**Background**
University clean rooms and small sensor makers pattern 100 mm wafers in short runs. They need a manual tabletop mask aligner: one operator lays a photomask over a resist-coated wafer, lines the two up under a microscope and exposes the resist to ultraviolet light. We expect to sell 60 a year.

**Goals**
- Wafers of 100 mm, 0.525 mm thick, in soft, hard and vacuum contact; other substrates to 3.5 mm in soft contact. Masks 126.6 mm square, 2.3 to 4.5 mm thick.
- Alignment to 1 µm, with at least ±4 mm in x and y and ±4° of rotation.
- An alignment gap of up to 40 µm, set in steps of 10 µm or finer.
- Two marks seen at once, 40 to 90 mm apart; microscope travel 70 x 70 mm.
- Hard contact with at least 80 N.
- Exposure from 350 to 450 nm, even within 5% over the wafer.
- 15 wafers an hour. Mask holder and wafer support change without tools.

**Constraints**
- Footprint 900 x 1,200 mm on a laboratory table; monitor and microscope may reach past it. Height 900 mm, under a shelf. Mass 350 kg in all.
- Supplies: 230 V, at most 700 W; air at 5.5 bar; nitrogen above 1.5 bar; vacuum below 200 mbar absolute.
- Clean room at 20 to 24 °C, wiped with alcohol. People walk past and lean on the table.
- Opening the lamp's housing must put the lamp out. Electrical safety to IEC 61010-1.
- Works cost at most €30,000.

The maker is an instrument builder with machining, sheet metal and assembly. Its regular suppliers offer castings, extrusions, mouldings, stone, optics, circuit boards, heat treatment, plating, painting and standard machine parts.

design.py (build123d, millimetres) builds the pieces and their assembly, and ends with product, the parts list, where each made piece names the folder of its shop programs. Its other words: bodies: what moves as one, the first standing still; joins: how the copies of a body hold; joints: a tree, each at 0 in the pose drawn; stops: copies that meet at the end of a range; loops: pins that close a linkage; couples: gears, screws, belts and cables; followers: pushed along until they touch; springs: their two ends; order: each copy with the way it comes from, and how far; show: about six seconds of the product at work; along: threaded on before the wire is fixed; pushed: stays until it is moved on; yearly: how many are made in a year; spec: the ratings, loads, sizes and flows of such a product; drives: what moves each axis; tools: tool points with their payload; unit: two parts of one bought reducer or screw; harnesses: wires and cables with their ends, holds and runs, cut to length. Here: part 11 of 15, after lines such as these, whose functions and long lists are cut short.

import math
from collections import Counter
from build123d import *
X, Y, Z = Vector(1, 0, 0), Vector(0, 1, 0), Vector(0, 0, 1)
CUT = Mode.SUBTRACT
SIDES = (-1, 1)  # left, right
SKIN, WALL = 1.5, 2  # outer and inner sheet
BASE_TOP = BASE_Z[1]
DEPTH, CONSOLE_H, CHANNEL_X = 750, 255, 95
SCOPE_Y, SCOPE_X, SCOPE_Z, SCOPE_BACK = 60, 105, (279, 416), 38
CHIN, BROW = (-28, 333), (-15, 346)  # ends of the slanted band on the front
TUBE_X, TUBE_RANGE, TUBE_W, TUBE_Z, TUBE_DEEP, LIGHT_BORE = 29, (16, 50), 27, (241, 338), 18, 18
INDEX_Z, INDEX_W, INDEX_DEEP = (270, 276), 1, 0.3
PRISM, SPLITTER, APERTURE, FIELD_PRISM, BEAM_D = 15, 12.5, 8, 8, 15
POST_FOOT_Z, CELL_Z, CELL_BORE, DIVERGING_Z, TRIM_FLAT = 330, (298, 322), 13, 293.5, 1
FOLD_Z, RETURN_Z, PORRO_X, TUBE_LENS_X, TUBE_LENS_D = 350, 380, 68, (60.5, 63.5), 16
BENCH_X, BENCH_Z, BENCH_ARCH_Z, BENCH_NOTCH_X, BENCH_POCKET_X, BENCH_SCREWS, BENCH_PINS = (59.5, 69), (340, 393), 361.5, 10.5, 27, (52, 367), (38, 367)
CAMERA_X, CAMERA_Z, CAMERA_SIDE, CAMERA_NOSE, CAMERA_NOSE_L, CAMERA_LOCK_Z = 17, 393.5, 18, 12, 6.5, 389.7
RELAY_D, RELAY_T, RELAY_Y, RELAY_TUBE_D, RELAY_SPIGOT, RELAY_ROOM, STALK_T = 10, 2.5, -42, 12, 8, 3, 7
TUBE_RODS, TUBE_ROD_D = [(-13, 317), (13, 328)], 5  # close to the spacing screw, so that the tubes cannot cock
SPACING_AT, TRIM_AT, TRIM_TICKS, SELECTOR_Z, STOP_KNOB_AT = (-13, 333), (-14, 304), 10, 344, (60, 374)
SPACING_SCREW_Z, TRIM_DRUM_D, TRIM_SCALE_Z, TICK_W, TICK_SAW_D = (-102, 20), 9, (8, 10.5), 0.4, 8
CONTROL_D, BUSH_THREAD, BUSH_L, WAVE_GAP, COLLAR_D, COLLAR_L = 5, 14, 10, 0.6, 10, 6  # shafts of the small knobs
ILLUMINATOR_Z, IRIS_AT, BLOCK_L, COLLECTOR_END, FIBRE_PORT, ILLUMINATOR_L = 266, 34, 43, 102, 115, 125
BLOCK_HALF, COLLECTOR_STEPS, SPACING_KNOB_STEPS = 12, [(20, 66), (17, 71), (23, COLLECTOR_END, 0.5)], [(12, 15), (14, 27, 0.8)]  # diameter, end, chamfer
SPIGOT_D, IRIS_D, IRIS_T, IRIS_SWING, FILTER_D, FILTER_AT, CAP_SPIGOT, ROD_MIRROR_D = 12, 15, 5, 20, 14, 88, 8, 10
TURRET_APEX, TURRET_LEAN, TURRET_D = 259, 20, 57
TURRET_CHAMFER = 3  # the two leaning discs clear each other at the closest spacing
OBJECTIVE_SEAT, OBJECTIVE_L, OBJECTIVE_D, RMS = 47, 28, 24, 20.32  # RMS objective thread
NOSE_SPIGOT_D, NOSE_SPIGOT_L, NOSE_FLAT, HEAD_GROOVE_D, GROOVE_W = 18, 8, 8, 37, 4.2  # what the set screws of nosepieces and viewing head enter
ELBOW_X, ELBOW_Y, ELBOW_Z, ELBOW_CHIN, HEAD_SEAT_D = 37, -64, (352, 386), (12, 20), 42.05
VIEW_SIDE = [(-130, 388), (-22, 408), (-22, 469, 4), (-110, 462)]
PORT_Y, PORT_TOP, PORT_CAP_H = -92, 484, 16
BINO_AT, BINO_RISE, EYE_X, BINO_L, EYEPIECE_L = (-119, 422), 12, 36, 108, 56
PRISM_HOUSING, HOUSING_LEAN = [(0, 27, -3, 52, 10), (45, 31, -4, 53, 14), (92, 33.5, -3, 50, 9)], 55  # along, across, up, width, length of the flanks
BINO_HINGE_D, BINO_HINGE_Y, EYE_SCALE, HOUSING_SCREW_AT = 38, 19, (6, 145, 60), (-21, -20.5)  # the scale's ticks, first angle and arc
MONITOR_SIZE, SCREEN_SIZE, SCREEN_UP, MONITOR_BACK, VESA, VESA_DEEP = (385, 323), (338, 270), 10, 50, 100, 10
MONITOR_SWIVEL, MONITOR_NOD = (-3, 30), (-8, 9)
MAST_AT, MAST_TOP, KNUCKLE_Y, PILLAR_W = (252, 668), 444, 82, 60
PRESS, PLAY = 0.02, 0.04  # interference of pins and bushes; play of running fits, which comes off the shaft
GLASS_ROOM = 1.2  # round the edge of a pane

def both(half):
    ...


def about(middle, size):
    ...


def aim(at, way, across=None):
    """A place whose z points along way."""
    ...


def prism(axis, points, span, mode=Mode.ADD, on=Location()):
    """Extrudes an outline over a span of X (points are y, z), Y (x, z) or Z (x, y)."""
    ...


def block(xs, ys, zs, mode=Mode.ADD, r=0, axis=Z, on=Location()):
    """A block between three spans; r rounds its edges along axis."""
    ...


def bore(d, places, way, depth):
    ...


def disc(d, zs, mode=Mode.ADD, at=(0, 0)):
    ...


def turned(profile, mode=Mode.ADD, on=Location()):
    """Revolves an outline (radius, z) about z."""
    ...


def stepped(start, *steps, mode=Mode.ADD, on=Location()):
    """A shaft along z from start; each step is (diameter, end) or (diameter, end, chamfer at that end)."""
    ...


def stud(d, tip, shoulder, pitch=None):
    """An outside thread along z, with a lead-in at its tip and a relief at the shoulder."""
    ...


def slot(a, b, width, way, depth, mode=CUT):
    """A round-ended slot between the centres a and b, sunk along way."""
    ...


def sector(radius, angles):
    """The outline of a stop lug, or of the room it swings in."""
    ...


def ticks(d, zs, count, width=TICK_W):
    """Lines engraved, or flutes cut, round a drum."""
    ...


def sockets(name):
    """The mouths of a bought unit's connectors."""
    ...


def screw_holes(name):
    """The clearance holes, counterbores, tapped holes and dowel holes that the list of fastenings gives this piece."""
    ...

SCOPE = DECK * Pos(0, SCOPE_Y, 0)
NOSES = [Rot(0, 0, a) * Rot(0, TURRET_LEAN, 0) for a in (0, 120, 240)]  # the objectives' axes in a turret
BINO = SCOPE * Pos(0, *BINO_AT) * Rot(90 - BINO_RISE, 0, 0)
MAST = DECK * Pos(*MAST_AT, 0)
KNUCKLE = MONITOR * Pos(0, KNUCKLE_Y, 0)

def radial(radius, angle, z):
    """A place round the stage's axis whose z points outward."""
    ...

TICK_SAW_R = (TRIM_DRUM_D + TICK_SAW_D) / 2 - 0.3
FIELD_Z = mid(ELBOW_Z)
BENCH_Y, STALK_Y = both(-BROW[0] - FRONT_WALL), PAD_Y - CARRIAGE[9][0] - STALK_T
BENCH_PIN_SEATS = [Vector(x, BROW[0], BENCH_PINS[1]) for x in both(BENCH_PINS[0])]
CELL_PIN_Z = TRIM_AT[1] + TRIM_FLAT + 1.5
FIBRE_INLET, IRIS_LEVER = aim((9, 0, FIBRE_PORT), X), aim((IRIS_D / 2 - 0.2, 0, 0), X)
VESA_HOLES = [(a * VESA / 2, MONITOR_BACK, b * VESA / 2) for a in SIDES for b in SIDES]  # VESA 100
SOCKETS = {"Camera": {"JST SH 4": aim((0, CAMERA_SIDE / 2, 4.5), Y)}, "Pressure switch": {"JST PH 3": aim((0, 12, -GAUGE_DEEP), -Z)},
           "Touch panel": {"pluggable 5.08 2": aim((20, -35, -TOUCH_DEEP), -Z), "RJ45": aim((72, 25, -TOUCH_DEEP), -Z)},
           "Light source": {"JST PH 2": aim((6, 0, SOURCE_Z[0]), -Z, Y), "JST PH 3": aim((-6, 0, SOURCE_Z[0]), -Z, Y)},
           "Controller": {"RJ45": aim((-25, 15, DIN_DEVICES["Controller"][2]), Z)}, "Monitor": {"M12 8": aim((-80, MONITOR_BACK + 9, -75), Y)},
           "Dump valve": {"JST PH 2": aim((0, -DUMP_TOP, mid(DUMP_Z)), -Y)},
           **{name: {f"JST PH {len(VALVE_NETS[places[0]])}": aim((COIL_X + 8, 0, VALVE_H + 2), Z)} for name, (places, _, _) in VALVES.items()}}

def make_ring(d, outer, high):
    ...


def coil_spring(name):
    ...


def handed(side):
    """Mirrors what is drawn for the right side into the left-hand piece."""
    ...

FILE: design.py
def make_relay_tube():
    """Its mirror looks up at the knife edge; the lens is slid to focus on that edge and bonded."""
    end = STALK_Y - RELAY_Y + 0.5
    with BuildPart() as tube:
        stepped(0.5 - STALK_T, (RELAY_SPIGOT - PLAY, 0), (RELAY_TUBE_D, end))
        disc(RELAY_D, (STALK_Y - 6, end), CUT)
        bore(APERTURE, [(0, 0, STALK_Y)], X, RELAY_TUBE_D)
    return tube.part


def make_spacing_bush():
    with BuildPart() as bush:
        stepped(0, (18, 6, 0.5))
        stud(BUSH_THREAD, -BUSH_L, 0, 1)
        disc(CONTROL_D + 0.1, (-BUSH_L, 6), CUT)
    return bush.part


def make_spacing_screw():
    with BuildPart() as screw:
        disc(CONTROL_D, SPACING_SCREW_Z)
        chamfer(screw.edges().filter_by(GeomType.CIRCLE), 0.5)
    return screw.part


def make_spacing_knob():
    with BuildPart() as knob:
        stepped(6 + WAVE_GAP, *SPACING_KNOB_STEPS)
        disc(CONTROL_D, (6, 21), CUT)
        screw_holes("Spacing knob")
    return knob.part


def make_trim_shaft():
    """Its long flat is the cam of one side's fine focus, wherever the tube stands."""
    with BuildPart() as shaft:
        disc(CONTROL_D - PLAY, (TUBE_RANGE[0] - 6 - SCOPE_X, 19))
        for zs in ((-SCOPE_X, TUBE_RANGE[1] + 4 - SCOPE_X), (11, 19)):
            block((TRIM_FLAT, CONTROL_D), both(CONTROL_D), zs, CUT)
    return shaft.part

def make_trim_knob():
    with BuildPart() as knob:
        stepped(0, (7.5, TRIM_SCALE_Z[0]), (TRIM_DRUM_D, 20), (10, 27, 0.6))
        for k in range(TRIM_TICKS):  # sawn, so they run out in an arc
            turn = Rot(0, 0, 360 * k / TRIM_TICKS)
            slot(*[(turn * Pos(TICK_SAW_R, -TICK_W / 2, z)).position for z in TRIM_SCALE_Z], TICK_SAW_D, (turn * Pos(Y)).position, TICK_W)
        disc(CONTROL_D, (0, 20), CUT)
        screw_holes("Trim knob")
    return knob.part


def make_shaft_collar():
    with BuildPart() as collar:
        add(make_ring(CONTROL_D, COLLAR_D, COLLAR_L))
        screw_holes("Shaft collar")
    return collar.part


def objective_tube(side):
    (z0, z1), neck = TUBE_Z, SCOPE_Z[0] + 1
    with BuildPart() as tube:
        block(both(TUBE_W / 2), both(TUBE_W / 2), (z0, neck), r=2)
        block(both(TUBE_W / 2), both(TUBE_DEEP), (neck, z1), r=3.5)
        stepped(z0, (NOSE_SPIGOT_D, ILLUMINATOR_Z + SPLITTER / 2), (BEAM_D, DIVERGING_Z), (LIGHT_BORE, z1), mode=CUT)
        bore(TUBE_ROD_D, [(-TUBE_W / 2, *at) for at in TUBE_RODS], X, TUBE_W)
        bore(CONTROL_D, [(-TUBE_W / 2, *at) for at in (SPACING_AT, TRIM_AT)], X, TUBE_W)
        stepped(0, (APERTURE, TUBE_W / 2 - 4), (SPIGOT_D, TUBE_W / 2), mode=CUT, on=aim((0, 0, ILLUMINATOR_Z), X))
        slot((0, 0, CELL_PIN_Z - 1), (0, 0, CELL_PIN_Z + 2.5), 4, -Y, TUBE_DEEP)
        slot(*[(0, -TUBE_W / 2, z) for z in INDEX_Z], INDEX_W, Y, INDEX_DEEP)  # index for the spacing scale
        handed(side)
        screw_holes(f"{side} tube")
    return tube.part


def make_left_tube():
    return objective_tube("Left")


def make_right_tube():
    return objective_tube("Right")


def make_lens_cell():
    z0, z1 = CELL_Z
    with BuildPart() as cell:
        stepped(z0, (LIGHT_BORE - PLAY, z1, 0.3))
        stepped(z0, (BEAM_D, z0 + 4), (CELL_BORE, z1), mode=CUT)
        bore(3 - PRESS, [(0, 0, CELL_PIN_Z)], -Y, LIGHT_BORE)
    return cell.part


def make_cell_spring():
    return coil_spring("Cell spring")


def make_prism_post():
    """The prism on its top turns the light outward, to the tube lens."""
    top = FOLD_Z - PRISM / 2
    with BuildPart() as post:
        disc(LIGHT_BORE - PLAY, (POST_FOOT_Z, TUBE_Z[1]))
        block(both(LIGHT_BORE / 2), both(LIGHT_BORE / 2), (TUBE_Z[1], top), r=1.5)
        disc(BEAM_D, (POST_FOOT_Z, top), CUT)
    return post.part


def make_prism_bench():
    """It carries the fixed optics of both sides. Cubes and knife edge are bonded against the roof and the front of one pocket;
    each camera is turned square and slid to focus in its bore, and locked by a set screw from behind."""
    (x0, x1), (z0, z1), notch = BENCH_X, BENCH_Z, FIELD_Z + RELAY_TUBE_D / 2 + 1
    half = [(BENCH_NOTCH_X, notch, 3.5), (BENCH_NOTCH_X, BENCH_ARCH_Z), (x0, BENCH_ARCH_Z, 3.5), (x0, z0), (x1, z0), (x1, z1)]
    with BuildPart() as bench:
        prism(Y, half + [(-x, *rest) for x, *rest in half[::-1]], BENCH_Y)
        block(both(BENCH_POCKET_X), (-SPLITTER / 2, BENCH_Y[1]), (RETURN_Z - SPLITTER / 2 - 1, RETURN_Z + SPLITTER / 2), CUT, 3.5, Y)
        for s in SIDES:
            block(sorted((s * PORRO_X, s * x1)), both(BEAM_D / 2 + 0.1), BENCH_Z, CUT)
            stepped(x0 - 1, (BEAM_D, TUBE_LENS_X[0]), (TUBE_LENS_D, x1), mode=CUT, on=aim((0, 0, FOLD_Z), X * s))
            stepped(CAMERA_X, (SPLITTER - 0.5, BENCH_POCKET_X + 7), (BEAM_D, x1), mode=CUT, on=aim((0, 0, RETURN_Z), X * s))
            disc(CAMERA_NOSE, (RETURN_Z, z1), CUT, (s * CAMERA_X, 0))
        bore(3.1, BENCH_PIN_SEATS, Y, BENCH_Y[1] - BROW[0])
        screw_holes("Prism bench")
    return bench.part


def make_camera():
    with BuildPart() as camera:
        block(both(CAMERA_SIDE / 2), both(CAMERA_SIDE / 2), (0, 9), r=1.5)
        disc(CAMERA_NOSE - PLAY, (-CAMERA_NOSE_L, 0))
        disc(APERTURE, (-CAMERA_NOSE_L, RETURN_Z + CAMERA_X - CAMERA_Z), CUT)  # up to the sensor
        sockets("Camera")
    return camera.part


def make_prism():
    half = PRISM / 2
    with BuildPart() as glass:
        prism(Y, [(-half, -half), (half, -half), (-half, half)], both(half))
    return glass.part


def make_porro_prism():
    half = (RETURN_Z - FOLD_Z + BEAM_D) / 2
    with BuildPart() as glass:
        prism(Y, [(0, -half), (BEAM_D, BEAM_D - half), (BEAM_D, half - BEAM_D), (0, half)], both(BEAM_D / 2))
    return glass.part


def make_field_prism():
    with BuildPart() as glass:
        prism(Y, [(0, 0), (FIELD_PRISM, FIELD_PRISM), (-FIELD_PRISM, FIELD_PRISM)], both(SPLITTER / 2))
    return glass.part


def make_illuminator():
    lever_x = BLOCK_HALF * math.tan(math.radians(IRIS_SWING)) - 0.4
    with BuildPart() as body:
        block((-BLOCK_HALF, BLOCK_HALF - 1), both(BLOCK_HALF), (0, BLOCK_L))
        disc(SPIGOT_D - PLAY, (-3, 0))
        stepped(-3, (APERTURE, IRIS_AT - IRIS_T / 2), (IRIS_D, IRIS_AT + 1), (IRIS_D + 1, BLOCK_L), mode=CUT)
        slot(*[(x, -BLOCK_HALF, IRIS_AT) for x in both(lever_x)], 4, Y, 2 * BLOCK_HALF)  # open both ways, so that the piece serves either side
        screw_holes("Illuminator")
    return body.part


def make_iris():
    with BuildPart() as iris:
        stepped(-IRIS_T / 2, (IRIS_D - 0.2, -1.5), (10, 1.5), (IRIS_D - 0.2, IRIS_T / 2))
        stepped(-IRIS_T / 2, (APERTURE, -0.2), (4.5, 0.2), (APERTURE, IRIS_T / 2), mode=CUT)
    return iris.part


def make_iris_ring():
    with BuildPart() as ring:
        disc(IRIS_D - 0.4, both(1.45))
        disc(10.05, both(1.45), CUT)
        bore(2, [IRIS_LEVER.position], -X, 2)
    return ring.part


def make_iris_lever():
    with BuildPart() as pin:
        stepped(-1.8, (2, 0), (3, 27, 0.3))
    return pin.part


def make_collector_tube():
    with BuildPart() as tube:
        stepped(BLOCK_L, *COLLECTOR_STEPS)
        stud(IRIS_D + 1, IRIS_AT + IRIS_T / 2, BLOCK_L, 1)
        stepped(IRIS_AT, (APERTURE, FILTER_AT), (FILTER_D, COLLECTOR_END), mode=CUT)
        screw_holes("Collector tube")
    return tube.part


def make_filter():
    with BuildPart() as glass:
        disc(FILTER_D - 0.2, (0, 2))
    return glass.part


def make_mirror_cap():
    with BuildPart() as cap:
        stepped(COLLECTOR_END - CAP_SPIGOT, (FILTER_D - PLAY, COLLECTOR_END), (21, ILLUMINATOR_L, 0.8))
        disc(ROD_MIRROR_D, (FILTER_AT, FIBRE_PORT + 6), CUT)
        stepped(-9, (8, 0), (12, 3), mode=CUT, on=FIBRE_INLET)
    return cap.part


def make_rod_mirror():
    with BuildPart() as glass:
        disc(ROD_MIRROR_D - PLAY, (-ROD_MIRROR_D / 2, 6))
        prism(Y, [(-7, -7), (7, -7), (7, 7)], both(7), CUT)
    return glass.part


def make_fibre_ferrule():
    with BuildPart() as ferrule:
        stepped(-4, (8, 0), (11, 12, 1))
    return ferrule.part


def make_turret_base():
    seat = TUBE_Z[0] - TURRET_APEX
    with BuildPart() as base:
        stepped(-42, (OBJECTIVE_D, seat), (NOSE_SPIGOT_D - PLAY, seat + NOSE_SPIGOT_L, 0.5), on=NOSES[0])
        for s in SIDES:  # the set screw on one of these sunk flats points the nosepiece outward and keeps it in
            block(both(NOSE_FLAT), sorted((s * NOSE_FLAT, s * NOSE_SPIGOT_D)), about(seat + NOSE_SPIGOT_L / 2, GROOVE_W), CUT, on=NOSES[0])
        disc(2 * TURRET_D, (-60, -32.4), CUT)
        stepped(-40, (7.95, -32.4), (TURRET_D - 1, -28, TURRET_CHAMFER))
        stepped(-42, (CELL_BORE, 0), mode=CUT, on=NOSES[0])
    return base.part


def make_turret_ring():
    r = TURRET_D / 2
    with BuildPart() as ring:
        turned([(0, -40), (4, -40), (4, -32.5), (r, -32.5), (r, -41), (6, -49.5), (0, -49.5)])
        ticks(TURRET_D, (-38, -32.5), 36, 1)
        for nose in NOSES:
            stepped(-60, (OBJECTIVE_D + 0.4, -OBJECTIVE_SEAT), (RMS, 4 - OBJECTIVE_SEAT), (CELL_BORE - 1, -25), mode=CUT, on=nose)
    return ring.part


def make_objective():
    r, tip = OBJECTIVE_D / 2, -OBJECTIVE_L
    with BuildPart() as objective:
        turned([(0, tip + 1), (5, tip + 1), (5, tip), (r - 4, tip), (r, tip + 4), (r, -7), (r - 0.5, -7), (r - 0.5, -6), (r, -6), (r, 0), (RMS / 2, 0), (RMS / 2, 2.5), (0, 2.5)])
    return objective.part


def make_viewing_head():
    face, seat = SCOPE.inverse() * BINO, ELBOW_Z[1]
    with BuildPart() as head:
        prism(X, VIEW_SIDE, both(54))
        prism(Y, [(-52, seat), (52, seat), (52, 428), (47, 470), (-47, 470), (-52, 428)], (-140, 0), Mode.INTERSECT)
        stepped(seat - 8, (42, seat - 4 - GROOVE_W / 2), (HEAD_GROOVE_D, seat - 4 + GROOVE_W / 2), (42, seat), (66, 410), on=Pos(0, ELBOW_Y, 0))
        block(both(60), both(60), (0, 20), CUT, on=face)
        stepped(VIEW_SIDE[-1][1], (58, PORT_TOP), on=Pos(0, PORT_Y, 0))
        disc(40, (PORT_TOP - 6, PORT_TOP), CUT, (0, PORT_Y))
        stepped(-6, (40, 1), mode=CUT, on=face)
    return head.part


def make_port_cap():
    top = PORT_CAP_H
    with BuildPart() as cap:
        turned([(0, -6), (20, -6), (20, 0), (30, 0), (31, top - 5), (36.5, top - 4), (36.5, top - 1), (34, top), (12, top), (11, top - 0.6), (0, top - 0.6)])
        stepped(29, (4, 38), (9, 46, 1), on=radial(0, 215, 5))  # its clamp screw
    return cap.part


def make_binocular():
    face = PRISM_HOUSING[-1][0]
    with BuildPart() as body:
        for z, x, y, wide, flank in PRISM_HOUSING:
            with BuildSketch(Plane.XY.offset(z)):
                with Locations((x, y)):
                    SlotCenterToCenter(flank, wide, rotation=HOUSING_LEAN)
        loft()
        fillet(body.edges().group_by(Axis.Z)[-1], 3)
        z, x, y, wide, flank = PRISM_HOUSING[1]
        with BuildSketch(Plane.XY.offset(z)), Locations((x, y)):  # seam between housing and cover
            SlotCenterToCenter(flank, wide + 2, rotation=HOUSING_LEAN)
            SlotCenterToCenter(flank, wide - 1.5, rotation=HOUSING_LEAN, mode=CUT)
        extrude(amount=0.4, both=True, mode=CUT)
        stepped(face - 1, (41, face + 5), (39, face + 6), (41, BINO_L, 1), on=Pos(EYE_X, 0, 0))
        disc(30, (BINO_L - 12, BINO_L), CUT, (EYE_X, 0))
        mirror(about=Plane.YZ)
        stepped(0, (BINO_HINGE_D, face + 6, 1), on=Pos(0, BINO_HINGE_Y, 0))  # the hinge between the prism housings
        with Locations((0, BINO_HINGE_Y, face + 6)), PolarLocations(BINO_HINGE_D / 2 - 2, *EYE_SCALE):  # scale of the eyes' distance
            Box(3, TICK_W, 0.6, mode=CUT)
        disc(6, (face - 2, face), CUT, HOUSING_SCREW_AT)  # sunk screw of the left cover
        stepped(face - 2, (5, face - 0.3, 0.5), on=Pos(HOUSING_SCREW_AT))
        with Locations((*HOUSING_SCREW_AT, face)), PolarLocations(0, 2, 45, 180):
            Box(3, 0.7, 2.6, mode=CUT)
        stepped(-6, (40, 0), (44, 30, 2))
    return body.part


def make_eyepiece():
    top = EYEPIECE_L
    with BuildPart() as eyepiece:
        turned([(0, -12), (15, -12), (15, 0), (19.5, 0), (19.5, 18), (18, 19), (18, 30), (20.5, 32), (20.5, top, 2), (17, top), (17, top - 1), (14.5, top - 1),
                (11, top - 3), (11, top - 5), (0, top - 5)])
        ticks(39, (3, 15), 24, 1)  # ribs of the dioptre ring
    return eyepiece.part


# ======== Monitor

def make_mast_pillar():
    with BuildPart() as pillar:
        block(both(PILLAR_W / 2), both(PILLAR_W / 2), (BASE_TOP, CONSOLE_H - SKIN))
        screw_holes("Mast pillar")
    return pillar.part


def make_monitor_mast():
    with BuildPart() as mast:
        stepped(CONSOLE_H, (62, CONSOLE_H + 8, 1), (32, MAST_TOP), (19.95, MAST_TOP + 30))
        prism(Z, sector(15, both(15)), (MAST_TOP, MAST_TOP + 5))
        disc(14, (CONSOLE_H, MAST_TOP + 30), CUT)
        screw_holes("Monitor mast")
    return mast.part


def make_monitor_arm():
    knuckle = MAST.inverse() * KNUCKLE
    elbow, pin = (knuckle * Pos(0, 42, 0)).position, knuckle * aim((0, 0, 0), X)
    with BuildPart() as arm:
        disc(44, (MAST_TOP, MAST_TOP + 30))
        slot((0, 0, MAST_TOP), (elbow.X, elbow.Y, MAST_TOP), 28, Z, 26, Mode.ADD)
        block(both(11), (0, 42), both(8), on=knuckle)
        stepped(-15, (28, 15), on=pin)
        stepped(-15, (10, 15), mode=CUT, on=pin)
        prism(Z, sector(11, (MONITOR_NOD[0] - 20, MONITOR_NOD[1] + 20)), both(15), CUT, pin)
        disc(20, (MAST_TOP, MAST_TOP + 30), CUT)
        prism(Z, sector(17, (-15 - MONITOR_SWIVEL[1], 15 - MONITOR_SWIVEL[0])), (MAST_TOP, MAST_TOP + 6), CUT)
    return arm.part


def make_monitor_hinge():
    pin = aim((0, KNUCKLE_Y, 0), X)
    with BuildPart() as hinge:
        block(both(VESA / 2 + 9), (MONITOR_BACK, MONITOR_BACK + 3), both(VESA / 2 + 9), r=8, axis=Y)
        for xs in ((-21, -15.05), (15.05, 21)):
            prism(X, [(MONITOR_BACK, -20), (KNUCKLE_Y + 12, -12, 8), (KNUCKLE_Y + 12, 12, 8), (MONITOR_BACK, 20)], xs)
        stepped(-21, (9.95, 21), on=pin)
        prism(Z, sector(10, both(20)), both(21), on=pin)
        screw_holes("Monitor hinge")
    return hinge.part


def make_monitor():
    with BuildPart() as monitor:
        block(both(MONITOR_SIZE[0] / 2), (0, 18), both(MONITOR_SIZE[1] / 2), r=4, axis=Y)
        block(both(145), (18, MONITOR_BACK), both(115), r=20, axis=Y)
        chamfer(monitor.edges().group_by(Axis.Y)[-1], 12)
        block(both(SCREEN_SIZE[0] / 2), (0, 6), about(SCREEN_UP, SCREEN_SIZE[1]), CUT)
        block(both(SCREEN_SIZE[0] / 2 + GLASS_ROOM), (2.5, 6), about(SCREEN_UP, SCREEN_SIZE[1] + 2 * GLASS_ROOM), CUT)
        bore(4, VESA_HOLES, -Y, VESA_DEEP)
        stepped(-9, (14, 0), on=SOCKETS["Monitor"]["M12 8"])
        sockets("Monitor")
    return monitor.part
